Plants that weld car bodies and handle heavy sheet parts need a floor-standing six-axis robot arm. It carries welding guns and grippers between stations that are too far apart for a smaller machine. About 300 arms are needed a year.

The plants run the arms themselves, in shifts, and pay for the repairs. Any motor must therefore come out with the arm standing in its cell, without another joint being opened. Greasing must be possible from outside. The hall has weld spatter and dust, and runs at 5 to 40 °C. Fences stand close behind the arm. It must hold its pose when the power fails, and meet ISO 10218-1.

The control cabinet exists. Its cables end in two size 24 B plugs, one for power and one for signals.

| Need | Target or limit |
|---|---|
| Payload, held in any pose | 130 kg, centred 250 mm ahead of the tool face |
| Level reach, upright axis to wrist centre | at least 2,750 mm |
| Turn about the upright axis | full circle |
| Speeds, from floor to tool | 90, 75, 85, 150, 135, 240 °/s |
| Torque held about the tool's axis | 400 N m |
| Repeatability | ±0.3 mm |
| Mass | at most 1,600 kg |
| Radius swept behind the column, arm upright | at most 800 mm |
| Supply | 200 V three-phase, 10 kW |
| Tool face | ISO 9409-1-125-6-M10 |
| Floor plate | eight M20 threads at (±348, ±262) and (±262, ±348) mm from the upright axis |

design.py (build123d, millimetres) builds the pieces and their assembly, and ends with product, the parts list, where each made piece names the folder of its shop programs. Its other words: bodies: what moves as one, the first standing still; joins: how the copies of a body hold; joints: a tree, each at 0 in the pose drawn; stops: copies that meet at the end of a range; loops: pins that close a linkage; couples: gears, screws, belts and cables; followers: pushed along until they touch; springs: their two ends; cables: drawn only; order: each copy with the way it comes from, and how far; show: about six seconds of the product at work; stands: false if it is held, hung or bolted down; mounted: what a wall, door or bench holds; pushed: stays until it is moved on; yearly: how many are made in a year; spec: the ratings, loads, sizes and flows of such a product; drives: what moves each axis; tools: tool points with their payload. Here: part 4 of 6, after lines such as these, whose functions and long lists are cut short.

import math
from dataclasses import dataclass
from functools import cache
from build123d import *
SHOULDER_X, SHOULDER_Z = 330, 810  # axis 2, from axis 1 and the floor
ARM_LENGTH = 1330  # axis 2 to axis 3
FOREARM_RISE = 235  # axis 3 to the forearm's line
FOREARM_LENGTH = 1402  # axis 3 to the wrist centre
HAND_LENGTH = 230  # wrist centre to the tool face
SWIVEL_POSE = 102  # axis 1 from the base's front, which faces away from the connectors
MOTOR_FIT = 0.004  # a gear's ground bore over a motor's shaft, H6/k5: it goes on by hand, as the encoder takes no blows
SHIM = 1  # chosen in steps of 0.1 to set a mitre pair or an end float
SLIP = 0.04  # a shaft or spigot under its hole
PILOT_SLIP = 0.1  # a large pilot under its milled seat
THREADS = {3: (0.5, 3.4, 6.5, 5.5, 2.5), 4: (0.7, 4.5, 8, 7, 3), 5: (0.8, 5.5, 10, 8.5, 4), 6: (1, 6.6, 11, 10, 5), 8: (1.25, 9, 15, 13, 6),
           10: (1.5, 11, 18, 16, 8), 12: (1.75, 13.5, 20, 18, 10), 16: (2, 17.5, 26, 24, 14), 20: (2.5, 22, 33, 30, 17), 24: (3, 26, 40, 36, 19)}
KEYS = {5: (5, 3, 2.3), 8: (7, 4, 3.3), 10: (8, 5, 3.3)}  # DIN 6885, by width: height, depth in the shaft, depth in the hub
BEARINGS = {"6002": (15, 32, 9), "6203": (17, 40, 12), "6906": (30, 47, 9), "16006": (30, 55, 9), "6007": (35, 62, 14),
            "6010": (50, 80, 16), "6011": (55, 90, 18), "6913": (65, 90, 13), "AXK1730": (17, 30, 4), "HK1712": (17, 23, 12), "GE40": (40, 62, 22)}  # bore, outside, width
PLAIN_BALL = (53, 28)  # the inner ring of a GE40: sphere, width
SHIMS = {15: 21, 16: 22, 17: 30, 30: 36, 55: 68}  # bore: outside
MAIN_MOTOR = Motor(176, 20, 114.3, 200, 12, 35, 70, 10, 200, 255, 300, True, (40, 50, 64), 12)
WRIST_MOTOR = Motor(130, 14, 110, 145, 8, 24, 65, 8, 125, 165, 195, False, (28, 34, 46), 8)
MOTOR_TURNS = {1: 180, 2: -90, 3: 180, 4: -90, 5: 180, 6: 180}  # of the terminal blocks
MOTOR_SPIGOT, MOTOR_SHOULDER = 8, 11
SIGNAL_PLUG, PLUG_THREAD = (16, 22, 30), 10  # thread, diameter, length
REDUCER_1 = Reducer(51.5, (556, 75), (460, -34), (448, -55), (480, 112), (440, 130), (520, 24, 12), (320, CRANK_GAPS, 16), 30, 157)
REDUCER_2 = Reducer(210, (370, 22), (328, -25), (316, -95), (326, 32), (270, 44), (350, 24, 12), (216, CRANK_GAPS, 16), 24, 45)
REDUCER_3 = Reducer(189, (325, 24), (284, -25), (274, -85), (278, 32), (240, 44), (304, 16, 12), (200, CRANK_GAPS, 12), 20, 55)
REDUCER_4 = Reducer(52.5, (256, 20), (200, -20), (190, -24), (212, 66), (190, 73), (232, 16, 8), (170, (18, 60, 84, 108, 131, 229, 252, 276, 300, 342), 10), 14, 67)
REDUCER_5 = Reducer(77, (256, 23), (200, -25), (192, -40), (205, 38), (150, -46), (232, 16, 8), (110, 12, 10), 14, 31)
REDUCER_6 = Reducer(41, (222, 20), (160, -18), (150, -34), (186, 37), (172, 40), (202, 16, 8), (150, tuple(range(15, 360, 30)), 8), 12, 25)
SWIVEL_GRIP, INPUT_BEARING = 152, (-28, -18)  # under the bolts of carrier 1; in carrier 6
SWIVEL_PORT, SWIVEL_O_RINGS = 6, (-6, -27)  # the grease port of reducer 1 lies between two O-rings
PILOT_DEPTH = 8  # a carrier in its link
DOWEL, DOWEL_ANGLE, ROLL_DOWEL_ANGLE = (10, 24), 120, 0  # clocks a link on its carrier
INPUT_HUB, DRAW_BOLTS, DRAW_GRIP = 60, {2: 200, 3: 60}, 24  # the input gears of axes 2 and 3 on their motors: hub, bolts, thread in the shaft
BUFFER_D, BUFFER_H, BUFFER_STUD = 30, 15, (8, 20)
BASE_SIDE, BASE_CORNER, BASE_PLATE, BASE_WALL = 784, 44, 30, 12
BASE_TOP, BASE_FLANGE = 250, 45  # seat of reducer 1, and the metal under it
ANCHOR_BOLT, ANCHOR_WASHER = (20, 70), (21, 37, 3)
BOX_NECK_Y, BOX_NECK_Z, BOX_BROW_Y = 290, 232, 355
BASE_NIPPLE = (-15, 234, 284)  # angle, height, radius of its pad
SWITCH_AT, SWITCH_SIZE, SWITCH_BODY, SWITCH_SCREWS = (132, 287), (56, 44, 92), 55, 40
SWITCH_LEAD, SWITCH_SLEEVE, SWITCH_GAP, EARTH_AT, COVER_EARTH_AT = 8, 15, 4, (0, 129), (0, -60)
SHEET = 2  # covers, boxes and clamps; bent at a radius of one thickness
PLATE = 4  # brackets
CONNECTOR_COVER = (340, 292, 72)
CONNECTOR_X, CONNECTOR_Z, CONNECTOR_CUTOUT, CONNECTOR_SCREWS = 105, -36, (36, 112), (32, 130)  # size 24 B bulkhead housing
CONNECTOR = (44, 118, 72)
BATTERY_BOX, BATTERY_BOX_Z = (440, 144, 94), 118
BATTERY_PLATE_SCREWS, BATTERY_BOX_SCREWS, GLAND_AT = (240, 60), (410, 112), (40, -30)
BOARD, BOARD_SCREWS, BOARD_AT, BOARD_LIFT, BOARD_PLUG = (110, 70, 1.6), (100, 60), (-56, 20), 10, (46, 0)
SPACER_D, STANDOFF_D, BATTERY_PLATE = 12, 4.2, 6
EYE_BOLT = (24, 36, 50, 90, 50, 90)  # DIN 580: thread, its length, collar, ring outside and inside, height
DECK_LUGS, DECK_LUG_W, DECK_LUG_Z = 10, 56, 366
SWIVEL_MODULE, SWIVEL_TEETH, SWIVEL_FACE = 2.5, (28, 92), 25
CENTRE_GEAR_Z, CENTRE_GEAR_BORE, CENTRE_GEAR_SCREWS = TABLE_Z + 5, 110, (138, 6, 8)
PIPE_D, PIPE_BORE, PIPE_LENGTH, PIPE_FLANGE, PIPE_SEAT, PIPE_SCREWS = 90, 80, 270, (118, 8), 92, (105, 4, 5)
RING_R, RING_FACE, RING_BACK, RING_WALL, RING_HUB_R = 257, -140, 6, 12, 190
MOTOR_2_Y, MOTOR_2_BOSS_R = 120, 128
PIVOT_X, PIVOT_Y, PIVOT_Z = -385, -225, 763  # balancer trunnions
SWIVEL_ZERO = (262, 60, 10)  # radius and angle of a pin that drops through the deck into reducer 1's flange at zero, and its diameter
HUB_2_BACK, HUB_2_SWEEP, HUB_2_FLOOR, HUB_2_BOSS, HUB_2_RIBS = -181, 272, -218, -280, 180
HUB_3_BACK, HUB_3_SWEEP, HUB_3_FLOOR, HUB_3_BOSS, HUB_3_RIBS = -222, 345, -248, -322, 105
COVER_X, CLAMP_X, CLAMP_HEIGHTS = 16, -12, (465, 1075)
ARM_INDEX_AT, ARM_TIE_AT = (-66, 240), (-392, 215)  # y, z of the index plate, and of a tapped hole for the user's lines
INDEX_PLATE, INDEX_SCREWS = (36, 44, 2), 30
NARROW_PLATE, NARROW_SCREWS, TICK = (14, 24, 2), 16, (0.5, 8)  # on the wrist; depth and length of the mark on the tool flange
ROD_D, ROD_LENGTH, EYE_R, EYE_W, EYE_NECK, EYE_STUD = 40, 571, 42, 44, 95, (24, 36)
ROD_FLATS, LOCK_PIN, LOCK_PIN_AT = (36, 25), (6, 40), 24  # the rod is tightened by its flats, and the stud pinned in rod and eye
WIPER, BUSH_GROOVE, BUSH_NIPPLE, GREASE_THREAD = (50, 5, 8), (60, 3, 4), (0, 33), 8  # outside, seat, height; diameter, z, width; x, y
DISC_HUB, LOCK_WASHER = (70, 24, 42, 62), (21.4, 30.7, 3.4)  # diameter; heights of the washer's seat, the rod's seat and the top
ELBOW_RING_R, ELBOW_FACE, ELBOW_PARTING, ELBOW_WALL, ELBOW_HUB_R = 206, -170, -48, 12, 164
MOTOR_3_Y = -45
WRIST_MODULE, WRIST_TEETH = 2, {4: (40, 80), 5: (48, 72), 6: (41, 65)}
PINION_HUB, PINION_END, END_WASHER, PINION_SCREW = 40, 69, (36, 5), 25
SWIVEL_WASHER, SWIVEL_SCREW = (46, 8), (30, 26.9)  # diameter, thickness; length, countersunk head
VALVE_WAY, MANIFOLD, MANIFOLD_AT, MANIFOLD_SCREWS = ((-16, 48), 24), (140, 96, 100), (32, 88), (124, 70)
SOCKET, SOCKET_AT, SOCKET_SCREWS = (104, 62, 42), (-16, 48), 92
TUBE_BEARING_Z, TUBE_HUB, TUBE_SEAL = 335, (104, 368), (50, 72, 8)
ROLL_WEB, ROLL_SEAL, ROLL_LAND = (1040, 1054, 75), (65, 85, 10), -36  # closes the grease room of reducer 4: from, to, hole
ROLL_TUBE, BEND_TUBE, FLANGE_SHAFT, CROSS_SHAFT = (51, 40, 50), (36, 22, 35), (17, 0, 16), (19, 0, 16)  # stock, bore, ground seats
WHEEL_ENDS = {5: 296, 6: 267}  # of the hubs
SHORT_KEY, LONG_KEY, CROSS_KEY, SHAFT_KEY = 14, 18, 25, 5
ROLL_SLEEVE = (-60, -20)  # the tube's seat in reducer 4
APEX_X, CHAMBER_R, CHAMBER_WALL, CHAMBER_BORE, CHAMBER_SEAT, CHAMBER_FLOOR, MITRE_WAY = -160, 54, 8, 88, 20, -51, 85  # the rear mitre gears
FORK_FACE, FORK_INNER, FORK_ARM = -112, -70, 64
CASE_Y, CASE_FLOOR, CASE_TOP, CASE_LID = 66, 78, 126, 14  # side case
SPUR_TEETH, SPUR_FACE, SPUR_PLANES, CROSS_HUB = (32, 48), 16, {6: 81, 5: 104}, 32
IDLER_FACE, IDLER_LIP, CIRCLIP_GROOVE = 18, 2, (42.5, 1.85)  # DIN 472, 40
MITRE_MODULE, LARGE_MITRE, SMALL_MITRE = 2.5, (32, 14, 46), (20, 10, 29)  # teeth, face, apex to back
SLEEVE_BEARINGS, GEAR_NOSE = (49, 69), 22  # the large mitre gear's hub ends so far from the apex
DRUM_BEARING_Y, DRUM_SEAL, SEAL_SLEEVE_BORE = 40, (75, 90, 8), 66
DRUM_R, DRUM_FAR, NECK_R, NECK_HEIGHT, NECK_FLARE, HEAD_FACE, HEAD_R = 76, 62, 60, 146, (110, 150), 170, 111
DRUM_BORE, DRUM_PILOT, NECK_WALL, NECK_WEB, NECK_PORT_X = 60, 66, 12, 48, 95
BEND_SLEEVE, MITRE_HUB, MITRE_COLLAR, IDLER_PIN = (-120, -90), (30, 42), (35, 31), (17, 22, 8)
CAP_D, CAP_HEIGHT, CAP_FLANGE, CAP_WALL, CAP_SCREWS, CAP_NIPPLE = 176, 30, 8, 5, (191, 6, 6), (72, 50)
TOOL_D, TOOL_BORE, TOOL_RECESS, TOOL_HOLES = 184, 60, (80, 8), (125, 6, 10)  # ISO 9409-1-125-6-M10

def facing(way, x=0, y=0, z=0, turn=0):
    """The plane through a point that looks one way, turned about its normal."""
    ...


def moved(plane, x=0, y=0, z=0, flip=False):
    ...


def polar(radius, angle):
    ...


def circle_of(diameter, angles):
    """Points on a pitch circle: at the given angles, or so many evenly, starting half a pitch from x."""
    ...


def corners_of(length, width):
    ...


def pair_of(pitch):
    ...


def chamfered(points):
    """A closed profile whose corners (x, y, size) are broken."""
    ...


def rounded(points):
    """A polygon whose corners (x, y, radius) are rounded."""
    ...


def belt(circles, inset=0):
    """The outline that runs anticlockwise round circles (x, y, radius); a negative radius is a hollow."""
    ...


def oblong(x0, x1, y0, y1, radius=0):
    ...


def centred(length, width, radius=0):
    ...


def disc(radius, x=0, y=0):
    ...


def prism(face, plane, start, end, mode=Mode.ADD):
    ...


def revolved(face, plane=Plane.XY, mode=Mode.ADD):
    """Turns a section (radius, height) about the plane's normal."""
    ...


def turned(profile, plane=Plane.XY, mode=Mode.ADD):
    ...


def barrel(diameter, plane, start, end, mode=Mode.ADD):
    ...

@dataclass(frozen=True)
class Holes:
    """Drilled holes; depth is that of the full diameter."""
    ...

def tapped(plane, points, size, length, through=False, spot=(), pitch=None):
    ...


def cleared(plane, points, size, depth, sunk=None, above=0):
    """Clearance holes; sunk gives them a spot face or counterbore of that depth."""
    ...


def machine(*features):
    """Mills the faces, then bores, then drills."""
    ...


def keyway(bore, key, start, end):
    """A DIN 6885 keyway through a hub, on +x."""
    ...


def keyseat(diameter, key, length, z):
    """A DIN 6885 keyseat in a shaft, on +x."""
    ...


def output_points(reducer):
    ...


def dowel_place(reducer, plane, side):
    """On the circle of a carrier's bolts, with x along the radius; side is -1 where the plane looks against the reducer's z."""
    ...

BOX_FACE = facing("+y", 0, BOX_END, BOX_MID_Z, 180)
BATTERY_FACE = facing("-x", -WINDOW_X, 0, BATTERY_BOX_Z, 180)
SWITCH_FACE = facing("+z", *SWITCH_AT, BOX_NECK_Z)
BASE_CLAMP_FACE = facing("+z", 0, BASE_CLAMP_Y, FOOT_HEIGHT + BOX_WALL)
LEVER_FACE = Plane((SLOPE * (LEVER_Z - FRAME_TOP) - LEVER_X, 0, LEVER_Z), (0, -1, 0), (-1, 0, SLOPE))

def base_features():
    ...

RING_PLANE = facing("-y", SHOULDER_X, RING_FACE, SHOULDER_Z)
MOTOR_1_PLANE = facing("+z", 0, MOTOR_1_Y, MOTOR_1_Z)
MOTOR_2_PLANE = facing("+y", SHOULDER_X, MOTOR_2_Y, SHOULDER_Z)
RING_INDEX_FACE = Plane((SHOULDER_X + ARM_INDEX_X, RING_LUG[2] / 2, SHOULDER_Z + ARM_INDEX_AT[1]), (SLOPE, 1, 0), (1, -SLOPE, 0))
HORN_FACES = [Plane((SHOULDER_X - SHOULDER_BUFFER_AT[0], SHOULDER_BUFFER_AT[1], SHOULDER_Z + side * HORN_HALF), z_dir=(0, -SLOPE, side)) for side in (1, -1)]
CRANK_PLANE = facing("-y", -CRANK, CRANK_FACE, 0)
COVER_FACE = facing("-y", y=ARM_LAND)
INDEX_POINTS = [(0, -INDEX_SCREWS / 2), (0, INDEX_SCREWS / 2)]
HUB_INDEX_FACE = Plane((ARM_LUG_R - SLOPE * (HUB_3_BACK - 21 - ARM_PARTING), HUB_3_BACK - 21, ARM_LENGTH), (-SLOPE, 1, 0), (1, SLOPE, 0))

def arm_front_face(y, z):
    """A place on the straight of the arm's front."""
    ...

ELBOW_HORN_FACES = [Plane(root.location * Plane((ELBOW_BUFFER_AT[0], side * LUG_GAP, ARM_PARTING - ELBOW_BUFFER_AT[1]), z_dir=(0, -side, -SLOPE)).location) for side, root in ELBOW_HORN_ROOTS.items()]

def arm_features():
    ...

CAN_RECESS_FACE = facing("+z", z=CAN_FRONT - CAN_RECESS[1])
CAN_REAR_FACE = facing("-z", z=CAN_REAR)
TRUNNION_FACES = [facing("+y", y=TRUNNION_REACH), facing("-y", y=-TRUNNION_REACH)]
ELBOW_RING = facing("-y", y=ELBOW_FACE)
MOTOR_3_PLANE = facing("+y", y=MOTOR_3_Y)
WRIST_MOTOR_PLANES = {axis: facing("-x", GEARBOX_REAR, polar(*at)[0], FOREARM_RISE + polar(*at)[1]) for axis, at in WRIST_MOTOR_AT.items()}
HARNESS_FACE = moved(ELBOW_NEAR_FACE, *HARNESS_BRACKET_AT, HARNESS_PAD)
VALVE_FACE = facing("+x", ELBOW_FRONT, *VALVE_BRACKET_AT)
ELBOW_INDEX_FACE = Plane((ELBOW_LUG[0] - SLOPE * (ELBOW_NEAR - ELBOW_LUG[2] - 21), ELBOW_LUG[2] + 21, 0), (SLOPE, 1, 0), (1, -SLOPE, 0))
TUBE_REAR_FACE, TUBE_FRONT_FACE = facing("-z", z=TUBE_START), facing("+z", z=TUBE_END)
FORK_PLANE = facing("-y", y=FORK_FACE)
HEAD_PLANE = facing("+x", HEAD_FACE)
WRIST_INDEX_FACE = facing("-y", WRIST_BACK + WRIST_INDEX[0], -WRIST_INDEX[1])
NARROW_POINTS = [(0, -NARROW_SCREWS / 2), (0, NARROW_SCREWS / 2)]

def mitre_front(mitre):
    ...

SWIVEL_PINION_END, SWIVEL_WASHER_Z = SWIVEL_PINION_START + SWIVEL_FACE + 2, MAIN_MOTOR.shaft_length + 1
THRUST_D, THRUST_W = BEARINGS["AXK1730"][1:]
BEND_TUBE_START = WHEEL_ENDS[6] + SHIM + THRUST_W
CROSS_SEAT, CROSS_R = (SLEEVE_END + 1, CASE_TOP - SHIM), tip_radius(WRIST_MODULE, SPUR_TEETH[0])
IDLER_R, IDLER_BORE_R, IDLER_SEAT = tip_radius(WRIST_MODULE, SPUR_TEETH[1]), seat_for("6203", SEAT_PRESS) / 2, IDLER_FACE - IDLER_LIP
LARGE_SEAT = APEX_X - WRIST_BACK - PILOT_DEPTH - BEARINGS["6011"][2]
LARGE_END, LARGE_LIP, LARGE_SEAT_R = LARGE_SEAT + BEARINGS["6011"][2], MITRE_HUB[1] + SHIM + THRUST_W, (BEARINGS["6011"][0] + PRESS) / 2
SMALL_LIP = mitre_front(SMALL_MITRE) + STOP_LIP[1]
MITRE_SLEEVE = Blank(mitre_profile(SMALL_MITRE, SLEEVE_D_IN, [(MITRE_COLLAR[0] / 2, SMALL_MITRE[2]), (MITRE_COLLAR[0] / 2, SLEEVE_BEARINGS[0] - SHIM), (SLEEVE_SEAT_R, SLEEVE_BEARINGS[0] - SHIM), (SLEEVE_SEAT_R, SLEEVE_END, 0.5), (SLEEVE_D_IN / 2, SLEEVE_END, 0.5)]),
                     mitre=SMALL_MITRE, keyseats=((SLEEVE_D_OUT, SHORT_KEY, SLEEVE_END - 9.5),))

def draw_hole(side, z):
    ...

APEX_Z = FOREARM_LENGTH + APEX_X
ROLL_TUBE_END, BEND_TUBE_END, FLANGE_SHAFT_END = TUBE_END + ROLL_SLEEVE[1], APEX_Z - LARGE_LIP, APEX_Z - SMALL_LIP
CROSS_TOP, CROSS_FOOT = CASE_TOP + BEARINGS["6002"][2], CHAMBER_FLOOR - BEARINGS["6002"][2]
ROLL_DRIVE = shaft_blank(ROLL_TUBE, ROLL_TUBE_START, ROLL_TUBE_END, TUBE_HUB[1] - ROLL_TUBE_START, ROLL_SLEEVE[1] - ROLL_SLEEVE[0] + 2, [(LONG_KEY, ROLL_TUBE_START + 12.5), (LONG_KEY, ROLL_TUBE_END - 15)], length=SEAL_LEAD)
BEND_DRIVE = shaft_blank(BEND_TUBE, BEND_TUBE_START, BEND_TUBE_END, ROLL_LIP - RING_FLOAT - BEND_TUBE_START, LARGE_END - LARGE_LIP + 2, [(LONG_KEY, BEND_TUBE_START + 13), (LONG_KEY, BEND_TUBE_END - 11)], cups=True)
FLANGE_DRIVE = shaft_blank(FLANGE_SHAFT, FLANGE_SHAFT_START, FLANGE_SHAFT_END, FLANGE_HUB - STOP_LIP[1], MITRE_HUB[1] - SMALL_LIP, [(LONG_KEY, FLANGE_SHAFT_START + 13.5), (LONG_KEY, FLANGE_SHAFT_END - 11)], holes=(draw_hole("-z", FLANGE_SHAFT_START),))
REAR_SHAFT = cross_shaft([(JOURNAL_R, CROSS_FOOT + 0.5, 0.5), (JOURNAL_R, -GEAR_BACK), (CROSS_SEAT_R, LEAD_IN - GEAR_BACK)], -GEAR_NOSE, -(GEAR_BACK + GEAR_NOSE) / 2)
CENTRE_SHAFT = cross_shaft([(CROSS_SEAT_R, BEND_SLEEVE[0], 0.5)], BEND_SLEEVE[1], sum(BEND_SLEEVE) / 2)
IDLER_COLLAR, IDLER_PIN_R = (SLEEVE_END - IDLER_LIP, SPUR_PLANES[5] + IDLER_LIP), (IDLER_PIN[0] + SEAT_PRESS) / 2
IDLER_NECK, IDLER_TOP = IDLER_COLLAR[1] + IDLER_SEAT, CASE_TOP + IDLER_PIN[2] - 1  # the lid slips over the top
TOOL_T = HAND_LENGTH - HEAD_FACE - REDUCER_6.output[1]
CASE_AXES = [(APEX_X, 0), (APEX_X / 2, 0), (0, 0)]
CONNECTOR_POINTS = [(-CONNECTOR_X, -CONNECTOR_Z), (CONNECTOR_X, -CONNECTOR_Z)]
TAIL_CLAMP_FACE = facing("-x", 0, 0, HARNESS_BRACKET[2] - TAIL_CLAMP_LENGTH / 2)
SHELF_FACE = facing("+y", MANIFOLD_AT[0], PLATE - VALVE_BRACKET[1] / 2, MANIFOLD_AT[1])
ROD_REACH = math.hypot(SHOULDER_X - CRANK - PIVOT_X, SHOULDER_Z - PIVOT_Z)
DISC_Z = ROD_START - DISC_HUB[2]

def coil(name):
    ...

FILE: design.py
def make_inner_spring():
    with BuildPart() as spring:
        coil("Inner spring")
    return spring.part


# ================================================================ bought parts
RUN = 0.05  # between the parts of a unit that turn on each other


def ring(inner, outer, start, end, plane=Plane.XY, mode=Mode.ADD):
    turned([(inner / 2, start), (outer / 2, start), (outer / 2, end), (inner / 2, end)], plane, mode)


def hexagon(across_flats):
    return rounded([polar(across_flats / math.sqrt(3), 60 * k) for k in range(6)])


def shank(size, length):
    return [(0, -length), (size / 2, -length, 0.08 * size), (size / 2, 0)]


@cache
def make_cap_screw(size, length):
    head, socket = THREADS[size][3:]
    with BuildPart() as screw:
        turned([*shank(size, length), (head / 2, 0), (head / 2, size, size / 10), (0, size)])
        prism(hexagon(socket), Plane.XY, 0.45 * size, size, Mode.SUBTRACT)
    return screw.part


@cache
def make_button_screw(size, length):
    with BuildPart() as screw:
        revolved(rounded([*chamfered(shank(size, length)), (0.95 * size, 0), (0.95 * size, 0.1 * size), (0.55 * size, 0.55 * size, size / 2), (0, 0.55 * size)]))
        prism(hexagon(0.625 * size), Plane.XY, 0.2 * size, size, Mode.SUBTRACT)
    return screw.part


@cache
def make_shear_screw(size, length):
    """As it stays once its hexagon has sheared off: a cone that gives a key no hold."""
    with BuildPart() as screw:
        turned([*shank(size, length), (0.8 * size, 0), (0.45 * size, 0.6 * size), (0, 0.6 * size)])
    return screw.part


def make_countersunk_screw():
    size, (length, head) = MAIN_MOTOR.draw_bolt, SWIVEL_SCREW
    with BuildPart() as screw:
        turned([*shank(size, length)[:2], (size / 2, (size - head) / 2), (head / 2, 0), (0, 0)])
        prism(hexagon(8), Plane.XY, -4.5, 0, Mode.SUBTRACT)
    return screw.part


@cache
def make_washer(bore, outside, thickness):
    with BuildPart() as washer:
        ring(bore, outside, 0, thickness)
    return washer.part


def make_shim(bore):
    return make_washer(bore + 2 * RUN, SHIMS[bore], SHIM)


CIRCLIP_T, CIRCLIP_B, CIRCLIP_LUG, CIRCLIP_GAP, CIRCLIP_HOLE = 1.75, 3.9, 5.8, 7, 2.5  # DIN 472, 40: thickness, width, lugs, gap, plier holes


def make_circlip():
    outer = CIRCLIP_GROOVE[0] / 2  # it presses on the groove's floor
    reach, across = outer - CIRCLIP_LUG + CIRCLIP_HOLE, CIRCLIP_GAP / 2 + CIRCLIP_HOLE  # a plier hole from the middle of the ring, and of the gap
    turn = math.asin(across / reach)
    with BuildPart() as clip:
        with BuildSketch() as flat:
            Circle(outer + CIRCLIP_B)
            with Locations((0, -0.2 * CIRCLIP_B)):
                Circle(outer - 0.8 * CIRCLIP_B, mode=Mode.SUBTRACT)  # off centre: the ring thins towards its lugs
            with Locations(Location((0, 0, 0), (0, 0, math.degrees(turn)))):
                with Locations((-CIRCLIP_GAP / 4, -outer)):
                    Rectangle(2 * CIRCLIP_HOLE + CIRCLIP_GAP / 2, 2 * CIRCLIP_LUG)
            mirror(about=Plane.YZ)
            Circle(outer, mode=Mode.INTERSECT)
            Rectangle(CIRCLIP_GAP, 2 * outer, align=(Align.CENTER, Align.MAX), mode=Mode.SUBTRACT)
            fillet(flat.vertices(), 0.2 * CIRCLIP_B)
            with Locations(*[(side * across, -reach * math.cos(turn)) for side in (-1, 1)]):
                Circle(CIRCLIP_HOLE / 2, mode=Mode.SUBTRACT)
        extrude(amount=CIRCLIP_T)
    return clip.part


def make_lock_pin():
    d, length = LOCK_PIN
    with BuildPart() as pin:
        turned([(0.3 * d, -length / 2), (d / 2, -length / 2, 0.1 * d), (d / 2, length / 2, 0.1 * d), (0.3 * d, length / 2)])
        prism(oblong(0, d, -0.06 * d, 0.06 * d), Plane.XY, -length / 2, length / 2, Mode.SUBTRACT)
    return pin.part


def make_buffer():
    with BuildPart() as buffer:
        turned([*shank(*BUFFER_STUD), (BUFFER_D / 2, 0), (BUFFER_D / 2, BUFFER_H, 1.5), (0, BUFFER_H)])
    return buffer.part


def make_nut():
    with BuildPart() as nut:
        prism(hexagon(7), Plane.XY, 0, 3.2)
        barrel(4, Plane.XY, 0, 3.2, Mode.SUBTRACT)
    return nut.part


def make_lock_nut():
    with BuildPart() as nut:
        prism(hexagon(10), Plane.XY, 0, 5.2)
        turned([(0, 5.2), (4.7, 5.2), (4.7, 7, 0.7), (0, 7)])
        barrel(6, Plane.XY, 0, 7, Mode.SUBTRACT)
    return nut.part


LUG_PALM, LUG_TUBE, LUG_END = (10, 1.7, 6.4), (5.5, 3.8, 8), 18  # width, thickness, hole; outside, bore, length; from the hole


def make_earth_lug():
    (width, thickness, hole), (tube, bore, length) = LUG_PALM, LUG_TUBE
    with BuildPart() as lug:
        prism(belt([(0, 0, width / 2), (LUG_END - length, 0, 1.5)]), Plane.XY, 0, thickness)
        barrel(tube, facing("+x", z=tube / 2), LUG_END - length - 1, LUG_END)
        barrel(bore, facing("+x", z=tube / 2), LUG_END - length + 2, LUG_END, Mode.SUBTRACT)
        barrel(hole, Plane.XY, 0, thickness, Mode.SUBTRACT)
    return lug.part


GLAND_HEIGHT = 25


def make_gland():
    with BuildPart() as gland:
        turned([(0, -8), (8, -8), (8, 0), (7.6, 0), (7.6, 5.5), (10.6, 5.5), (10.6, 19), (10, 20), (7.6, GLAND_HEIGHT), (0, GLAND_HEIGHT)])
        prism(hexagon(19), Plane.XY, 0, 3.5)
        barrel(10.4, Plane.XY, -8, GLAND_HEIGHT, Mode.SUBTRACT)
    return gland.part


def make_dowel():
    with BuildPart() as dowel:
        turned([(0, 0), (DOWEL[0] / 2, 0, 1), (DOWEL[0] / 2, DOWEL[1], 1), (0, DOWEL[1])])
    return dowel.part


def make_spacer(length):
    with BuildPart() as spacer:
        ring(THREADS[6][1], SPACER_D, 0, length)
    return spacer.part


def make_standoff():
    with BuildPart() as standoff:
        ring(3, STANDOFF_D, 0, BOARD_LIFT)
    return standoff.part


def make_eye_bolt():
    size, length, collar, outside, inside, height = EYE_BOLT
    with BuildPart() as eye:
        turned([*shank(size, length), (collar / 2, 0), (collar / 2, 6), (collar / 2 - 8, 14), (0, 14)])
        with Locations(facing("+x", z=height - outside / 2 + 1)):
            Torus((outside + inside) / 4, (outside - inside) / 4)
    return eye.part


GREASE_NIPPLE_D = 10  # thread, major diameter
GREASE_NIPPLE_DEEP = 5.5  # length of the thread
GREASE_NIPPLE_AF = 11  # hexagon, across flats
GREASE_NIPPLE_BODY = 3  # height of the hexagon
GREASE_NIPPLE_ANGLE = 0  # the head's lean from the thread's axis
GREASE_NIPPLE_Z = 3  # height at which the head's axis leaves the thread's
GREASE_NIPPLE_OUT = 0  # along the head's axis to its foot
GREASE_NIPPLE_HEAD = 6.5  # diameter of the head's bead, which the coupler grips


def make_grease_nipple():
    lean = math.radians(GREASE_NIPPLE_ANGLE)
    along = (math.sin(lean), 0, math.cos(lean))
    with BuildPart() as nipple:
        Cylinder(GREASE_NIPPLE_D / 2, GREASE_NIPPLE_DEEP, align=(Align.CENTER, Align.CENTER, Align.MAX))
        chamfer(nipple.edges().group_by(Axis.Z)[0], 0.6)
        with BuildSketch():
            RegularPolygon(GREASE_NIPPLE_AF / 2, 6, major_radius=False, rotation=30)  # a flat faces +x
        extrude(amount=GREASE_NIPPLE_BODY)
        with BuildSketch(Plane(origin=(0, 0, GREASE_NIPPLE_Z), x_dir=(along[2], 0, -along[0]), z_dir=(0, -1, 0))):  # half the head
            f = GREASE_NIPPLE_OUT
            Polygon((0, 0), (3, 0), (3, f), (2.45, f + 1.4), (2.45, f + 2.8), (GREASE_NIPPLE_HEAD / 2, f + 3.8), (GREASE_NIPPLE_HEAD / 2, f + 4.9), (1.6, f + 7.5), (0, f + 7.5), align=None)
        revolve(axis=Axis((0, 0, GREASE_NIPPLE_Z), along))
        with Locations(Plane(origin=(0, 0, GREASE_NIPPLE_Z), x_dir=(along[2], 0, -along[0]), z_dir=along).offset(GREASE_NIPPLE_OUT + 7.5)):
            Cylinder(1, 1, mode=Mode.SUBTRACT)
            with Locations((0, 0, -0.9)):
                Sphere(0.9)  # the ball that closes it
        with Locations((0, 0, -GREASE_NIPPLE_DEEP)):
            Cylinder(1.25, GREASE_NIPPLE_DEEP + GREASE_NIPPLE_Z, align=(Align.CENTER, Align.CENTER, Align.MIN), mode=Mode.SUBTRACT)
    return nipple.part


def make_outlet_screw():
    with BuildPart() as screw:
        turned([*shank(10, 8), (0, 0)])  # its thread tapers 1 in 16
        prism(hexagon(5), Plane.XY, -4, 0, Mode.SUBTRACT)
    return screw.part


def key_shape(width, length):
    with BuildSketch() as outline:
        SlotOverall(length, width, rotation=90)
    return outline.face()


def make_key(length):
    with BuildPart() as key:
        with BuildSketch():
            SlotOverall(length, SHAFT_KEY)
        extrude(amount=KEYS[SHAFT_KEY][0])
        chamfer(key.faces().sort_by(Axis.Z)[0].edges() + key.faces().sort_by(Axis.Z)[-1].edges(), 0.3)
    return key.part


def fitted_key(diameter, width, length, z):
    prism(key_shape(width, length), facing("+x", diameter / 2 - KEYS[width][1], 0, z), 0, KEYS[width][0])


def raceway(number, play):
    """Where the two rings of a ball bearing meet."""
    bore, outside, width = BEARINGS[number]
    r, ball = bore / 2 + 0.16 * (outside - bore) + play, 0.12 * (outside - bore)
    return [(r, width / 3 - play), (r + ball, width / 3 - play), (r + ball, 2 * width / 3 + play), (r, 2 * width / 3 + play)]


def make_inner_ring(number):
    (bore, _, width), race = BEARINGS[number], raceway(number, 0)
    with BuildPart() as inner:
        turned([(bore / 2, 0, 0.3), (race[0][0], 0), *race, (race[0][0], width), (bore / 2, width, 0.3)])
    return inner.part


def make_outer_ring(number):
    (bore, outside, width), race = BEARINGS[number], raceway(number, RUN)
    rim, seal = outside / 2, outside / 2 - 0.12 * (outside - bore)
    with BuildPart() as outer:
        turned([(race[0][0], 0.4), (seal, 0.4), (seal, 0), (rim, 0, 0.3), (rim, width, 0.3), (seal, width), (seal, width - 0.4), (race[0][0], width - 0.4), *race[::-1]])
    return outer.part


def make_plain_ball():
    """The inner ring of a spherical plain bearing; both rings are centred on the origin."""
    with BuildPart() as inner:
        Sphere(PLAIN_BALL[0] / 2)
        ring(BEARINGS["GE40"][0], BEARINGS["GE40"][1], -PLAIN_BALL[1] / 2, PLAIN_BALL[1] / 2, mode=Mode.INTERSECT)
    return inner.part


def make_plain_cup():
    _, outside, width = BEARINGS["GE40"]
    with BuildPart() as outer:
        turned([(0, -width / 2), (outside / 2, -width / 2, 1), (outside / 2, width / 2, 1), (0, width / 2)])
        Sphere(PLAIN_BALL[0] / 2 + RUN, mode=Mode.SUBTRACT)
    return outer.part


def make_needle_bearing(number):
    bore, outside, width = BEARINGS[number]
    cup_r = outside / 2
    with BuildPart() as bearing:
        turned([(bore / 2 + 0.02, 1), (bore / 2 + 0.5, 0), (cup_r, 0, 0.5), (cup_r, width, 0.5), (bore / 2 + 0.5, width), (bore / 2 + 0.02, width - 1)])
    return bearing.part


def make_thrust_bearing():
    bore, outside, width = BEARINGS["AXK1730"]
    with BuildPart() as bearing:
        ring(bore + 2 * RUN, outside, 0, width - RUN)
    return bearing.part


def make_lip_seal(bore, outside, width):
    """The open side, with the lip, is +z."""
    r, rim = bore / 2, outside / 2
    with BuildPart() as seal:
        turned([(r + 1, 0), (rim, 0, 0.5), (rim, width), (rim - 2, width), (rim - 2, 2), (r + 3, 2), (r + 2.5, width - 1), (r + 1, width - 1), (r, width - 2.5), (r + 1, 2)])
    return seal.part


def make_wiper():
    r, (outside, seat, height) = ROD_D / 2, WIPER
    with BuildPart() as wiper:
        turned([(r + 1, 0), (outside / 2, 0, 0.5), (outside / 2, seat), (r + 2.5, seat), (r + 0.8, height), (r, height), (r + 1, seat - 1)])
    return wiper.part


@cache
def make_o_ring(seat, z, cord):
    """As it lies in the groove of a spigot, squeezed by a fifth."""
    with BuildPart() as seal:
        with Locations((0, 0, z)):
            Torus(seat / 2 - 0.3 * cord, cord / 2)
    return seal.part


def o_ring_groove(seat, z, cord):
    ring(seat - 1.6 * cord, seat + 2, z - 0.66 * cord, z + 0.66 * cord, mode=Mode.SUBTRACT)


# ---------------------------------------------------------------- servo motors
MOTOR_O_RING = (MOTOR_SPIGOT / 2, 2)  # z, cord


def motor_bearings(motor):
    """Bore, outside, and z from and to, of the front and the rear bearing."""
    return [(motor.shaft + 6, 2 * motor.shaft + 12, z - motor.shaft / 2, z) for z in (-6, motor.shaft / 2 + 4 - motor.stator)]


def motor_block(motor):
    """The terminal block on +x: y of its middle, x of the socket, z from and to."""
    return 0.16 * motor.square, motor.square / 2 + motor.plug[1] / 2 + 2, -0.68 * motor.stator, -0.36 * motor.stator


def power_socket(motor):
    y, x, *ends = motor_block(motor)
    return facing("-y", x, y - motor.plug[1] / 2 - 3, sum(ends) / 2) if motor.side_plug else facing("-z", x, y, ends[0])


def signal_socket(motor):
    return facing("+x", 0.32 * motor.square, 0, -(motor.brake + motor.encoder) / 2)


def shaft_thread(motor):
    return tapped(facing("+z", z=motor.shaft_length), [(0, 0)], motor.draw_bolt, 2.5 * motor.draw_bolt)


def motor_outline(motor, size, corner):
    half, cut = size * motor.square / 2, corner * motor.square
    return rounded([(x, y, 3) for x, y in chamfered([(x, y, cut) for x, y in corners_of(2 * half, 2 * half)])])


@cache
def make_motor_stator(motor):
    half, (front, rear), (y, x, start, end) = motor.square / 2, motor_bearings(motor), motor_block(motor)
    with BuildPart() as stator:
        prism(motor_outline(motor, 1, 0.02), Plane.XY, -motor.stator, 0)
        for corner in corners_of(motor.square, motor.square):
            prism(disc(half * math.sqrt(2) - motor.bolt_circle / 2 + motor.bolt + 1, *corner), Plane.XY, -motor.stator, -motor.flange, Mode.SUBTRACT)
        turned([(0, 0), ((motor.spigot - SLIP) / 2, 0), ((motor.spigot - SLIP) / 2, MOTOR_SPIGOT, 0.5), (0, MOTOR_SPIGOT)])
        o_ring_groove(motor.spigot, *MOTOR_O_RING)
        prism(oblong(half - 4, x + motor.plug[1] / 2 + 2, y - motor.plug[1] / 2 - 3, y + motor.plug[1] / 2 + 3, 4), Plane.XY, start, end)
        barrel(motor.plug[0], power_socket(motor), 0, PLUG_THREAD)
        barrel(front[0] + 1, Plane.XY, -motor.stator, MOTOR_SPIGOT, Mode.SUBTRACT)
        barrel(front[1], Plane.XY, rear[2], front[3], Mode.SUBTRACT)
        barrel(0.56 * motor.square + 1.5, Plane.XY, rear[3] + 2, front[2] - 2, Mode.SUBTRACT)
        machine(cleared(Plane.XY, circle_of(motor.bolt_circle, 4), motor.bolt, motor.flange))
    return stator.part


@cache
def make_motor_rotor(motor):
    (journal, _, front, _), rear = motor_bearings(motor)[0], motor_bearings(motor)[1][3]
    r, core, tip = journal / 2 - RUN, 0.28 * motor.square, motor.shaft / 2
    with BuildPart() as rotor:
        turned([(0, 12 - motor.encoder), (6, 12 - motor.encoder), (6, 6 - motor.brake), (r, 6 - motor.brake), (r, rear + RUN), (r + 3, rear + RUN), (r + 3, rear + 8), (core, rear + 8), (core, front - 8), (r + 3, front - 8), (r + 3, front - RUN),
                (r, front - RUN), (r, MOTOR_SHOULDER), (tip, MOTOR_SHOULDER), (tip, motor.shaft_length, 1), (0, motor.shaft_length)])
        fitted_key(motor.shaft, motor.key, motor.shaft_length - MOTOR_SHOULDER - 9, (motor.shaft_length + MOTOR_SHOULDER) / 2)
        machine(shaft_thread(motor))
    return rotor.part


@cache
def make_motor_bearing(motor):
    bore, outside, start, end = motor_bearings(motor)[0]
    with BuildPart() as bearing:
        ring(bore, outside - RUN, 0, end - start - RUN)
    return bearing.part


@cache
def make_motor_brake(motor):
    with BuildPart() as brake:
        prism(motor_outline(motor, 0.92, 0.26), Plane.XY, -motor.brake, -motor.stator)
        barrel(motor.shaft + 7, Plane.XY, 5 - motor.brake, -motor.stator, Mode.SUBTRACT)
        barrel(13, Plane.XY, -motor.brake, -motor.stator, Mode.SUBTRACT)
    return brake.part


@cache
def make_motor_encoder(motor):
    r = 0.3 * motor.square
    with BuildPart() as encoder:
        revolved(rounded([(0, -motor.encoder), (r, -motor.encoder, 5), (r, -motor.brake), (6.5, -motor.brake), (6.5, 11 - motor.encoder), (0, 11 - motor.encoder)]))
        prism(centred(SIGNAL_PLUG[1] + 2, SIGNAL_PLUG[1] + 2, 2), signal_socket(motor), -12, 0)
        barrel(SIGNAL_PLUG[0], signal_socket(motor), 0, PLUG_THREAD)
    return encoder.part


def make_plug(thread, diameter, length):
    """A round plug with its coupling nut."""
    with BuildPart() as plug:
        turned([(thread / 2, 0), (diameter / 2, 0, 1), (diameter / 2, 16, 1), (thread / 2, 16), (thread / 2, length, 3), (0, length), (0, PLUG_THREAD + 1), (thread / 2, PLUG_THREAD + 1)])
    return plug.part


# ---------------------------------------------------------------- cycloidal reducers
def reducer_core(reducer):
    return round(0.84 * reducer.tail[0])


def carrier_ends(reducer):
    """z of the carrier's two ends, and of the back of its output flange."""
    z, nose, tail = reducer.output[1], reducer.nose[1], reducer.tail[1]
    return (tail + 1, z, z - 2.4 * reducer.output_bolts[2]) if z > 0 else (z, nose - 1, tail + 1)


def main_bearings(reducer):
    low, high, back = carrier_ends(reducer)
    return (low + 4, back - 2 - reducer.race) if reducer.output[1] > 0 else (back + 4, high - 4 - reducer.race)


REDUCER_CORD = 3.5


def o_ring_heights(reducer):
    return SWIVEL_O_RINGS if reducer == REDUCER_1 else (reducer.pilot[1] / 2,)


def index_flat(reducer):
    return facing("-x", 2 - reducer.nose[0] / 2, 0, (reducer.flange[1] + reducer.nose[1]) / 2 + (3 if reducer == REDUCER_4 else 0), 90)


def carrier_dowels(reducer):
    z = reducer.output[1]
    return Holes(dowel_place(reducer, facing("+z" if z > 0 else "-z", z=z), math.copysign(1, z)), [(0, 0)], DOWEL[0], DOWEL[1] / 2, True, reamed=True)


def reducer_threads(reducer):
    """The tapped holes of the case, and those of the carrier."""
    (_, _, size), (_, z) = reducer.output_bolts, reducer.output
    case = {REDUCER_4: [tapped(index_flat(reducer), INDEX_POINTS, 4, 7)], REDUCER_5: [tapped(facing("+z", z=reducer.nose[1]), circle_of(*CAP_SCREWS[:2]), CAP_SCREWS[2], 11)],
            REDUCER_6: [tapped(index_flat(reducer), NARROW_POINTS, 3, 6)]}
    return case.get(reducer, []), [] if reducer in (REDUCER_1, REDUCER_5) else [tapped(facing("+z", z=z), output_points(reducer), size, 2 * size, through=True)]


def through_bolts(reducer):
    """Reducers 1 and 5 are bolted to their links through the carrier."""
    low, high, _ = carrier_ends(reducer)
    sunk = high - low - SWIVEL_GRIP if reducer == REDUCER_1 else None
    return cleared(facing("-z", z=low) if sunk else facing("+z", z=high), output_points(reducer), reducer.output_bolts[2], high - low, sunk)


@cache
def make_reducer_case(reducer):
    (flange, thick), (pilot, depth), (tail, low), (nose, high) = reducer.flange, reducer.pilot, reducer.tail, reducer.nose
    core, back = reducer_core(reducer), carrier_ends(reducer)[2]
    with BuildPart() as case:
        turned([(core / 2 + 0.5, low), (tail / 2, low, 1), (tail / 2, depth), ((pilot - PILOT_SLIP) / 2, depth, 0.8), ((pilot - PILOT_SLIP) / 2, 0), (flange / 2, 0, 1), (flange / 2, thick, 1.5), (nose / 2, thick), (nose / 2, high, 1.5), (core / 2 + 0.5, high)])
        for z in o_ring_heights(reducer):
            o_ring_groove(pilot, z, REDUCER_CORD)
        if reducer == REDUCER_1:
            barrel(SWIVEL_PORT, Plane((0, 0, BASE_NIPPLE[1] - BASE_TOP), z_dir=(*polar(1, BASE_NIPPLE[0]), 0)), core / 2 - 1, pilot / 2, Mode.SUBTRACT)
            machine(Holes(facing("+z", z=thick), [polar(SWIVEL_ZERO[0], SWIVEL_ZERO[1] - 90)], SWIVEL_ZERO[2], 15))
        if reducer.output[1] > 0:
            barrel(reducer.output[0] + 1, Plane.XY, back - 0.5, high, Mode.SUBTRACT)
        for z in main_bearings(reducer):
            barrel(core + reducer.race, Plane.XY, z, z + reducer.race, Mode.SUBTRACT)
        if reducer in (REDUCER_4, REDUCER_6):
            length, width, _ = INDEX_PLATE if reducer == REDUCER_4 else NARROW_PLATE
            prism(centred(length + 2, 2 * width), index_flat(reducer), 0, 3, Mode.SUBTRACT)
        machine(cleared(facing("+z", z=thick), circle_of(*reducer.case_bolts[:2]), reducer.case_bolts[2], thick), *reducer_threads(reducer)[0])
    return case.part


@cache
def make_main_bearing(reducer):
    with BuildPart() as bearing:
        ring(reducer_core(reducer) - reducer.race / 3, reducer_core(reducer) + reducer.race, 0, reducer.race)
    return bearing.part


CARRIER_SPIGOTS = {REDUCER_4: BEARINGS["6011"][1], REDUCER_5: DRUM_PILOT, REDUCER_6: TOOL_BORE}
INPUT_COLLAR = (-12, -4)  # keeps the input in its carrier


@cache
def make_reducer_carrier(reducer):
    (output, z), core, (low, high, back) = reducer.output, reducer_core(reducer), carrier_ends(reducer)
    with BuildPart() as carrier:
        barrel(core, Plane.XY, low if z > 0 else back, back if z > 0 else high)
        turned([(0, back), ((output - PILOT_SLIP) / 2, back), ((output - PILOT_SLIP) / 2, z, 1), (0, z)])
        if reducer in CARRIER_SPIGOTS:
            end = z + math.copysign(PILOT_DEPTH, z)
            turned([(0, z), ((CARRIER_SPIGOTS[reducer] - SLIP) / 2, z), ((CARRIER_SPIGOTS[reducer] - SLIP) / 2, end, 0.5), (0, end)])
        for start in main_bearings(reducer):
            ring(core - reducer.race / 3 - 2 * RUN, core + 2, start - RUN, start + reducer.race + RUN, mode=Mode.SUBTRACT)
        barrel(reducer.bore, Plane.XY, low - PILOT_DEPTH, 4 if reducer in (REDUCER_2, REDUCER_3, REDUCER_6) else high + PILOT_DEPTH, Mode.SUBTRACT)
        if reducer not in (REDUCER_2, REDUCER_3):
            barrel(reducer.bore + 8, Plane.XY, INPUT_COLLAR[0] - RUN, INPUT_COLLAR[1] + RUN, Mode.SUBTRACT)
        machine(carrier_dowels(reducer))
        if reducer == REDUCER_6:
            barrel(reducer.bore + 12, Plane.XY, INPUT_BEARING[0] - RUN, INPUT_BEARING[1] + RUN, Mode.SUBTRACT)
        machine(*reducer_threads(reducer)[1] or [through_bolts(reducer)])
    return carrier.part


def reducer_input(reducer, start, end):
    barrel(reducer.bore - 2 * RUN, Plane.XY, start, end)
    barrel(reducer.bore + 7, Plane.XY, *INPUT_COLLAR)


CENTRE_GEAR_THREADS = tapped(facing("+z", z=CENTRE_GEAR_Z - BASE_TOP), circle_of(*CENTRE_GEAR_SCREWS[:2]), CENTRE_GEAR_SCREWS[2], 18, through=True)


def make_swivel_input():
    top = CENTRE_GEAR_Z - BASE_TOP
    with BuildPart() as sleeve:
        reducer_input(REDUCER_1, REDUCER_1.tail[1] + 10, top)
        barrel(CENTRE_GEAR_BORE - SLIP, Plane.XY, top, top + PILOT_DEPTH)
        barrel(PIPE_D + 6, Plane.XY, REDUCER_1.tail[1], top + PILOT_DEPTH, Mode.SUBTRACT)
        machine(CENTRE_GEAR_THREADS)
    return sleeve.part


MOTOR_REACH = {2: MOTOR_2_Y - RING_FACE, 3: MOTOR_3_Y - ELBOW_FACE}  # from a motor's flange to its reducer's seat


def draw_seat(axis):
    return MAIN_MOTOR.shaft_length - DRAW_GRIP + DRAW_BOLTS[axis] - MOTOR_REACH[axis]

def make_input_gear(reducer, axis):
    """It comes loose with its reducer, and is keyed and bolted on the motor's shaft."""
    reach, size = MOTOR_REACH[axis], MAIN_MOTOR.draw_bolt
    start, tip = MOTOR_SHOULDER - reach, MAIN_MOTOR.shaft_length - reach
    with BuildPart() as gear:
        turned([(0, start), (reducer.bore / 2 - RUN, start), (reducer.bore / 2 - RUN, 3, 1), (0, 3)])
        if tip + 10 < reducer.tail[1]:
            turned([(0, start), (INPUT_HUB / 2, start, 1), (INPUT_HUB / 2, tip + 12, 5), (0, tip + 12)])
        barrel(MAIN_MOTOR.shaft + MOTOR_FIT, Plane.XY, start, tip + 2, Mode.SUBTRACT)
        keyway(MAIN_MOTOR.shaft, MAIN_MOTOR.key, start, tip)
        machine(cleared(facing("+z", z=3), [(0, 0)], size, 3 - tip, 3 - draw_seat(axis)))
    return gear.part


def make_roll_input():
    with BuildPart() as sleeve:
        reducer_input(REDUCER_4, ROLL_LAND, 40)
        turned([(0, ROLL_SLEEVE[0]), (ROLL_SEAL[0] / 2 - 2, ROLL_SLEEVE[0]), (ROLL_SEAL[0] / 2, ROLL_SLEEVE[0] + 5.5), (ROLL_SEAL[0] / 2, ROLL_LAND), (0, ROLL_LAND)])
        barrel(ROLL_TUBE[1], Plane.XY, ROLL_SLEEVE[0], 40, Mode.SUBTRACT)
        barrel(ROLL_TUBE[2], Plane.XY, *ROLL_SLEEVE, Mode.SUBTRACT)
        keyway(ROLL_TUBE[2], SHAFT_KEY, *ROLL_SLEEVE)
    return sleeve.part


def make_bend_input():
    seat = FORK_FACE - BEND_SLEEVE[1], FORK_FACE - BEND_SLEEVE[0]
    with BuildPart() as sleeve:
        reducer_input(REDUCER_5, seat[0], 30)
        barrel(CROSS_SHAFT[2], Plane.XY, seat[0], seat[1] + 1, Mode.SUBTRACT)
        keyway(CROSS_SHAFT[2], SHAFT_KEY, *seat)
    return sleeve.part


INPUT_KEYSEAT = (FLANGE_SHAFT[2], LONG_KEY, (SMALL_LIP + 0.5 + MITRE_HUB[1]) / 2 - HEAD_FACE)
INPUT_TIP = SMALL_LIP + 0.5 - HEAD_FACE
INPUT_THREAD = draw_hole("-z", INPUT_TIP)


def make_flange_input():
    seat_r, shoulder = (FLANGE_SHAFT[2] - MOTOR_FIT) / 2, MITRE_HUB[1] + SHIM - HEAD_FACE
    with BuildPart() as shaft:
        reducer_input(REDUCER_6, shoulder, 3)
        turned([(0, INPUT_TIP), (seat_r, INPUT_TIP, 0.5), (seat_r, shoulder), (0, shoulder)])
        keyseat(INPUT_KEYSEAT[0], SHAFT_KEY, *INPUT_KEYSEAT[1:])
        machine(INPUT_THREAD)
    return shaft.part


def make_input_bearing():
    with BuildPart() as bearing:
        ring(REDUCER_6.bore, REDUCER_6.bore + 12 - 2 * RUN, *INPUT_BEARING)
    return bearing.part


# ---------------------------------------------------------------- connectors, sensor and valves
def make_base_connector():
    width, length, height = CONNECTOR
    with BuildPart() as connector:
        prism(centred(width, CONNECTOR_SCREWS[1] + 10, 4), Plane.XY, 0, 5)
        prism(centred(width - 2, length, 7), Plane.XY, 5, height)
        prism(centred(width + 4, length + 2, 8), Plane.XY, 24, 30)
        prism(centred(CONNECTOR_CUTOUT[0] - 1, CONNECTOR_CUTOUT[1] - 1, 3), Plane.XY, -16, 0)
        machine(cleared(facing("+z", z=5), corners_of(*CONNECTOR_SCREWS), 4, 5))
    return connector.part


def make_zone_switch():
    length, width, height = SWITCH_SIZE
    with BuildPart() as switch:
        prism(centred(length, width, 5), Plane.XY, 0, SWITCH_BODY)
        prism(centred(SWITCH_SCREWS - 12, width, 3), Plane.XY, SWITCH_BODY, height)
        barrel(18, Plane.XY, height, DECK_LUG_Z - BOX_NECK_Z - SWITCH_GAP)
        barrel(SWITCH_LEAD - 0.5, Plane.XY, -SWITCH_SLEEVE, 0)  # the lead's moulded sleeve lines the hole in the base
        machine(cleared(facing("+z", z=SWITCH_BODY), pair_of(SWITCH_SCREWS), 5, SWITCH_BODY))
    return switch.part


def make_tool_socket():
    length, width, height = SOCKET
    with BuildPart() as socket:
        prism(centred(length, width - 22, 4), Plane.XY, 0, 5)
        prism(centred(SOCKET_SCREWS - 12, width - 22, 5), Plane.XY, 5, height)
        barrel(VALVE_WAY[1] - 2, Plane.XY, -8, height + 10)
        machine(cleared(facing("+z", z=5), pair_of(SOCKET_SCREWS), 4, 5))
    return socket.part


MANIFOLD_THREADS = tapped(facing("-z"), corners_of(*MANIFOLD_SCREWS), 6, 14, through=True)
MANIFOLD_INLET = facing("+z", 1.5 * (MANIFOLD[0] / 4 - 2), -MANIFOLD[1] / 4, 0.72 * MANIFOLD[2])
MANIFOLD_LEAD = facing("+z", -1.5 * (MANIFOLD[0] / 4 - 2), MANIFOLD[1] / 5, MANIFOLD[2])


def make_valve_manifold():
    """Four solenoid valves on a base, with the air inlet and their ports."""
    length, width, height = MANIFOLD
    with BuildPart() as manifold:
        prism(centred(length, width, 3), Plane.XY, 0, 0.4 * height)
        for x in (-1.5, -0.5, 0.5, 1.5):
            prism(centred(length / 4 - 6, width - 10, 2), facing("+z", x * (length / 4 - 2)), 0.4 * height, 0.72 * height)
            prism(centred(length / 4 - 8, width / 2, 4), facing("+z", x * (length / 4 - 2), width / 5), 0.72 * height, height)
            ring(8, 16, 0, 12, facing("-y", x * (length / 4 - 2), -width / 2, 0.2 * height))
        ring(8, 16, 0, 12, MANIFOLD_INLET)
        machine(MANIFOLD_THREADS)
    return manifold.part


# ================================================================ where everything stands
FLIP = Rot(180, 0, 0)
BASE = Rot(0, 0, 90 - SWIVEL_POSE)
TABLE = Location()
ARM = Pos(SHOULDER_X, 0, SHOULDER_Z)
ELBOW = ARM * Pos(0, 0, ARM_LENGTH)
FOREARM = ELBOW * facing("+x", z=FOREARM_RISE).location
WRIST = ELBOW * Pos(FOREARM_LENGTH, 0, FOREARM_RISE)
HAND = WRIST * facing("+x").location
REAR_AXIS, IDLER_AXIS, BEND_AXIS = (WRIST * facing("+y", x).location for x, _ in CASE_AXES)
BALANCER = Pos(PIVOT_X, PIVOT_Y, PIVOT_Z) * Rot(0, 90 - math.degrees(math.asin((SHOULDER_Z - PIVOT_Z) / ROD_REACH)), 0)
ROD_EYE = BALANCER * facing("+y", z=ROD_REACH, turn=-90).location
TOOL = HAND * Pos(0, 0, HAND_LENGTH - TOOL_T)
CAP = WRIST * FORK_PLANE.location * Pos(0, 0, REDUCER_5.nose[1])

REDUCERS = {1: REDUCER_1, 2: REDUCER_2, 3: REDUCER_3, 4: REDUCER_4, 5: REDUCER_5, 6: REDUCER_6}
CASES = {1: BASE * Pos(0, 0, BASE_TOP), 2: RING_PLANE.location, 3: ELBOW * ELBOW_RING.location, 4: FOREARM * TUBE_FRONT_FACE.location, 5: WRIST * FORK_PLANE.location, 6: WRIST * HEAD_PLANE.location}
CARRIERS = CASES | {1: Pos(0, 0, BASE_TOP) * Rot(0, 0, 90), 2: CASES[2] * Rot(0, 0, HUB_2_RIBS), 3: CASES[3] * Rot(0, 0, HUB_3_RIBS)}
MAIN_AXES, WRIST_AXES = (1, 2, 3), (4, 5, 6)
MOTORS = {axis: MAIN_MOTOR if axis in MAIN_AXES else WRIST_MOTOR for axis in REDUCERS}
MOTOR_SEATS = {1: MOTOR_1_PLANE.location, 2: MOTOR_2_PLANE.location, 3: ELBOW * MOTOR_3_PLANE.location} | {axis: ELBOW * plane.location for axis, plane in WRIST_MOTOR_PLANES.items()}
STATORS = {axis: seat * FLIP * Rot(0, 0, MOTOR_TURNS[axis]) for axis, seat in MOTOR_SEATS.items()}


def meshed(gear, teeth, mate, mate_teeth):
    """The mate's place, turned about its axis until its teeth stand in the gaps of the gear."""
    def toward(own, other):
        point = (own.inverse() * other * Pos(0, 0, 10)).position
        angle = math.degrees(math.atan2(point.Y, point.X))
        return angle, Plane(own * Rot(0, 0, angle)).y_dir
    (angle, way), (mate_angle, mate_way) = toward(gear, mate), toward(mate, gear)
    return mate * Rot(0, 0, mate_angle + math.copysign(360 / mate_teeth, way.dot(mate_way)) * (0.5 - angle * teeth / 360 % 1))


def spur_train(front):
    idler = meshed(front, SPUR_TEETH[0], IDLER_AXIS, SPUR_TEETH[1])
    return idler, meshed(idler, SPUR_TEETH[1], REAR_AXIS, SPUR_TEETH[0])


def forearm_shaft(mitre, teeth):
    return meshed(mitre, teeth, FOREARM * Pos(0, 0, APEX_Z) * FLIP, teeth) * FLIP * Pos(0, 0, -APEX_Z)


BEND_IDLER, REAR_CROSS = spur_train(BEND_AXIS)
CENTRE_SLEEVE = meshed(HAND, SMALL_MITRE[0], BEND_AXIS, SMALL_MITRE[0])
FLANGE_IDLER, REAR_SLEEVE = spur_train(CENTRE_SLEEVE)
SHAFTS = {4: FOREARM, 5: forearm_shaft(REAR_CROSS * FLIP, LARGE_MITRE[0]), 6: forearm_shaft(REAR_SLEEVE, SMALL_MITRE[0])}
CENTRE = Pos(0, 0, CENTRE_GEAR_Z)
ROTORS = {1: meshed(CENTRE, SWIVEL_TEETH[1], STATORS[1], SWIVEL_TEETH[0]), **{axis: CASES[axis] * Pos(0, 0, -reach) for axis, reach in MOTOR_REACH.items()}}
ROTORS |= {axis: meshed(shaft, WRIST_TEETH[axis][1], STATORS[axis], WRIST_TEETH[axis][0]) for axis, shaft in SHAFTS.items()}


def along(place, *heights):
    return [place * Pos(0, 0, z) for z in heights]


def key_places(place, keyseats, length):
    return [place * facing("+x", d / 2 - KEYS[SHAFT_KEY][1], 0, z, 90).location for d, size, z in keyseats if size == length]


def on(frame, holes, lift=0):
    return [frame * place for place in holes.places(lift)]


def at_points(frame, points, lift=0):
    return [frame * Pos(x, y, lift) for x, y in points]


KEYED = [("roll tube", SHAFTS[4], ROLL_DRIVE.keyseats), ("bend tube", SHAFTS[5], BEND_DRIVE.keyseats), ("flange shaft", SHAFTS[6], FLANGE_DRIVE.keyseats), ("rear cross shaft", REAR_CROSS, REAR_SHAFT.keyseats),
         ("centre cross shaft", BEND_AXIS, CENTRE_SHAFT.keyseats), ("rear sleeve", REAR_SLEEVE, MITRE_SLEEVE.keyseats), ("centre sleeve", CENTRE_SLEEVE, MITRE_SLEEVE.keyseats), ("flange input", CASES[6], [INPUT_KEYSEAT])]
KEY_NAMES = {"Long key": LONG_KEY, "Short key": SHORT_KEY, "Cross key": CROSS_KEY}
KEY_PLACES = {name: [(body, key) for body, place, keyseats in KEYED for key in key_places(place, keyseats, length)] for name, length in KEY_NAMES.items()}
IDLERS = [FLANGE_IDLER * Pos(0, 0, IDLER_COLLAR[0] - IDLER_SEAT), BEND_IDLER * Pos(0, 0, IDLER_NECK) * FLIP]
# number: [place, body of the inner ring, body of the outer ring]
BALL_BEARINGS = {
    "6010": [(FOREARM * Pos(0, 0, TUBE_BEARING_Z), "roll tube", "forearm")],
    "6007": [(FOREARM * Pos(0, 0, WHEEL_ENDS[5]), "bend tube", "roll tube")],
    "6011": [(FOREARM * Pos(0, 0, APEX_Z - LARGE_END), "bend tube", "wrist")],
    "6002": [(REAR_AXIS * Pos(0, 0, CROSS_FOOT), "rear cross shaft", "wrist"), (REAR_AXIS * Pos(0, 0, CASE_TOP), "rear cross shaft", "wrist"), (BEND_AXIS * Pos(0, 0, CASE_TOP), "centre cross shaft", "wrist")],
    "6906": [(axis * Pos(0, 0, z), body, "wrist") for axis, body in ((REAR_AXIS, "rear sleeve"), (BEND_AXIS, "centre sleeve")) for z in SLEEVE_BEARINGS],
    "6203": [(IDLER_AXIS * Pos(0, 0, IDLER_COLLAR[0] - BEARINGS["6203"][2]), "wrist", "flange idler"), (IDLER_AXIS * Pos(0, 0, IDLER_COLLAR[1]), "wrist", "bend idler")],
    "6913": [(BEND_AXIS * Pos(0, 0, DRUM_BEARING_Y), "wrist", "swing")],
    "16006": [(HAND * Pos(0, 0, MITRE_COLLAR[1]), "flange input", "swing")],
}
# bore: [body, place]
SHIM_PLACES = {
    15: [("rear cross shaft", REAR_AXIS * Pos(0, 0, CHAMBER_FLOOR)), ("rear cross shaft", REAR_AXIS * Pos(0, 0, CROSS_SEAT[1])), ("centre cross shaft", BEND_AXIS * Pos(0, 0, CROSS_SEAT[1]))],
    16: [("flange input", HAND * Pos(0, 0, MITRE_HUB[1]))],
    17: [("flange shaft", FOREARM * Pos(0, 0, z)) for z in (BEND_TUBE_END + THRUST_W, WHEEL_ENDS[6])],
    30: [(body, axis * Pos(0, 0, SLEEVE_BEARINGS[0] - SHIM)) for axis, body in ((REAR_AXIS, "rear sleeve"), (BEND_AXIS, "centre sleeve"))],
    55: [("bend tube", FOREARM * Pos(0, 0, APEX_Z - LARGE_SEAT))],
}

COVER = BASE * moved(BOX_FACE, z=CONNECTOR_COVER[2], flip=True).location
CONNECTORS = [COVER * Pos(x, y) * FLIP for x, y in CONNECTOR_POINTS]
BATTERY = BASE * BATTERY_FACE.location
BATTERY_LID = BATTERY * Pos(0, 0, BATTERY_PLATE + BATTERY_BOX[2]) * FLIP
BOARD_PLACE = BATTERY * Pos(*BOARD_AT, BOARD_LIFT)
GLAND = BATTERY * Pos(*GLAND_AT, BATTERY_PLATE)
SWITCH, BASE_CLAMP = BASE * SWITCH_FACE.location, BASE * BASE_CLAMP_FACE.location
EARTH_LUGS = [on(BASE, base_features()["earth"])[0] * Rot(0, 0, 225), COVER * Pos(*COVER_EARTH_AT, SHEET) * Rot(0, 0, 150)]
CLAMPS = [ARM * moved(COVER_FACE, CLAMP_X, z, SHEET).location for z in CLAMP_HEIGHTS]
HARNESS = ELBOW * HARNESS_FACE.location
TAIL_CLAMP = HARNESS * TAIL_CLAMP_FACE.location
VALVES = ELBOW * VALVE_FACE.location
TOOL_SOCKET, MANIFOLD_PLACE = VALVES * Pos(*SOCKET_AT, PLATE), VALVES * SHELF_FACE.location
INDEX_PLACES = [RING_INDEX_FACE.location, ARM * arm_front_face(*ARM_INDEX_AT).location, ARM * HUB_INDEX_FACE.location, ELBOW * ELBOW_INDEX_FACE.location, CASES[4] * index_flat(REDUCER_4).location]
NARROW_PLACES = [WRIST * WRIST_INDEX_FACE.location, CASES[6] * index_flat(REDUCER_6).location]
THRUST_BEARINGS = [FOREARM * Pos(0, 0, BEND_TUBE_END + THRUST_W) * FLIP, FOREARM * Pos(0, 0, BEND_TUBE_START - THRUST_W)]
CAN_LID = BALANCER * CAN_REAR_FACE.location
CAN_BUSH = BALANCER * CAN_RECESS_FACE.location
CRANK_PLACE = ARM * CRANK_PLANE.location
ROD_JOINT, DISC_WASHER = BALANCER * Pos(0, 0, ROD_REACH - EYE_NECK), BALANCER * Pos(0, 0, DISC_Z + DISC_HUB[1]) * FLIP
TRUNNIONS = [BALANCER * face.offset(-BEARINGS["GE40"][2] / 2).location for face in TRUNNION_FACES]
LEVER = BASE * LEVER_FACE.location
BUFFERS = [*(("base", place) for place in on(BASE, base_features()["buffers"])), *(("turntable", face.location) for face in HORN_FACES), *(("arm", ARM * face.location) for face in ELBOW_HORN_FACES)]
DOWEL_BODIES = {1: "turntable", 2: "arm", 3: "arm", 5: "swing", 6: "flange"}
CARRIER_DOWELS = {axis: on(CARRIERS[axis], carrier_dowels(REDUCERS[axis]), -DOWEL[1] / 2)[0] for axis in DOWEL_BODIES}
WRIST_DOWEL = on(CARRIERS[4], carrier_dowels(REDUCER_4), -DOWEL[1] / 2)[0]
INPUT_END = HAND * Pos(0, 0, mitre_front(SMALL_MITRE)) * FLIP
END_WASHERS = {axis: ROTORS[axis] * Pos(0, 0, PINION_END) for axis in WRIST_AXES}
SWIVEL_END = ROTORS[1] * Pos(0, 0, SWIVEL_WASHER_Z)
ANCHORS = on(BASE, base_features()["anchors"])
ANCHOR_GRIP = BASE_PLATE - 1 + ANCHOR_WASHER[2]  # the site's floor plate is left out, and with it the ends of the bolts that stand in it


def case_screws(axis):
    return at_points(CASES[axis], circle_of(*REDUCERS[axis].case_bolts[:2]), REDUCERS[axis].flange[1])


def motor_screws(*axes):
    return [place for axis in axes for place in at_points(MOTOR_SEATS[axis], circle_of(MOTORS[axis].bolt_circle, 4), MOTORS[axis].flange)]


ORANGE, BLACK, STEEL = "#e5731f paint", "black paint", "blackened steel"
# name: thread, length, finish, body, places
SCREWS = {
    "Anchor bolt": (ANCHOR_BOLT[0], ANCHOR_GRIP, STEEL, "base", [place * Pos(0, 0, ANCHOR_WASHER[2]) for place in ANCHORS]),
    "Swivel case screw": (12, 100, ORANGE, "base", case_screws(1)),
    "Swivel carrier screw": (16, 180, STEEL, "turntable", on(CARRIERS[1], through_bolts(REDUCER_1), -through_bolts(REDUCER_1).spot[1])),
    "Shoulder case screw": (12, 45, STEEL, "turntable", case_screws(2)),
    "Shoulder carrier screw": (16, 60, ORANGE, "arm", on(ARM, arm_features()["shoulder bolts"])),
    "Elbow case screw": (12, 45, STEEL, "forearm", case_screws(3)),
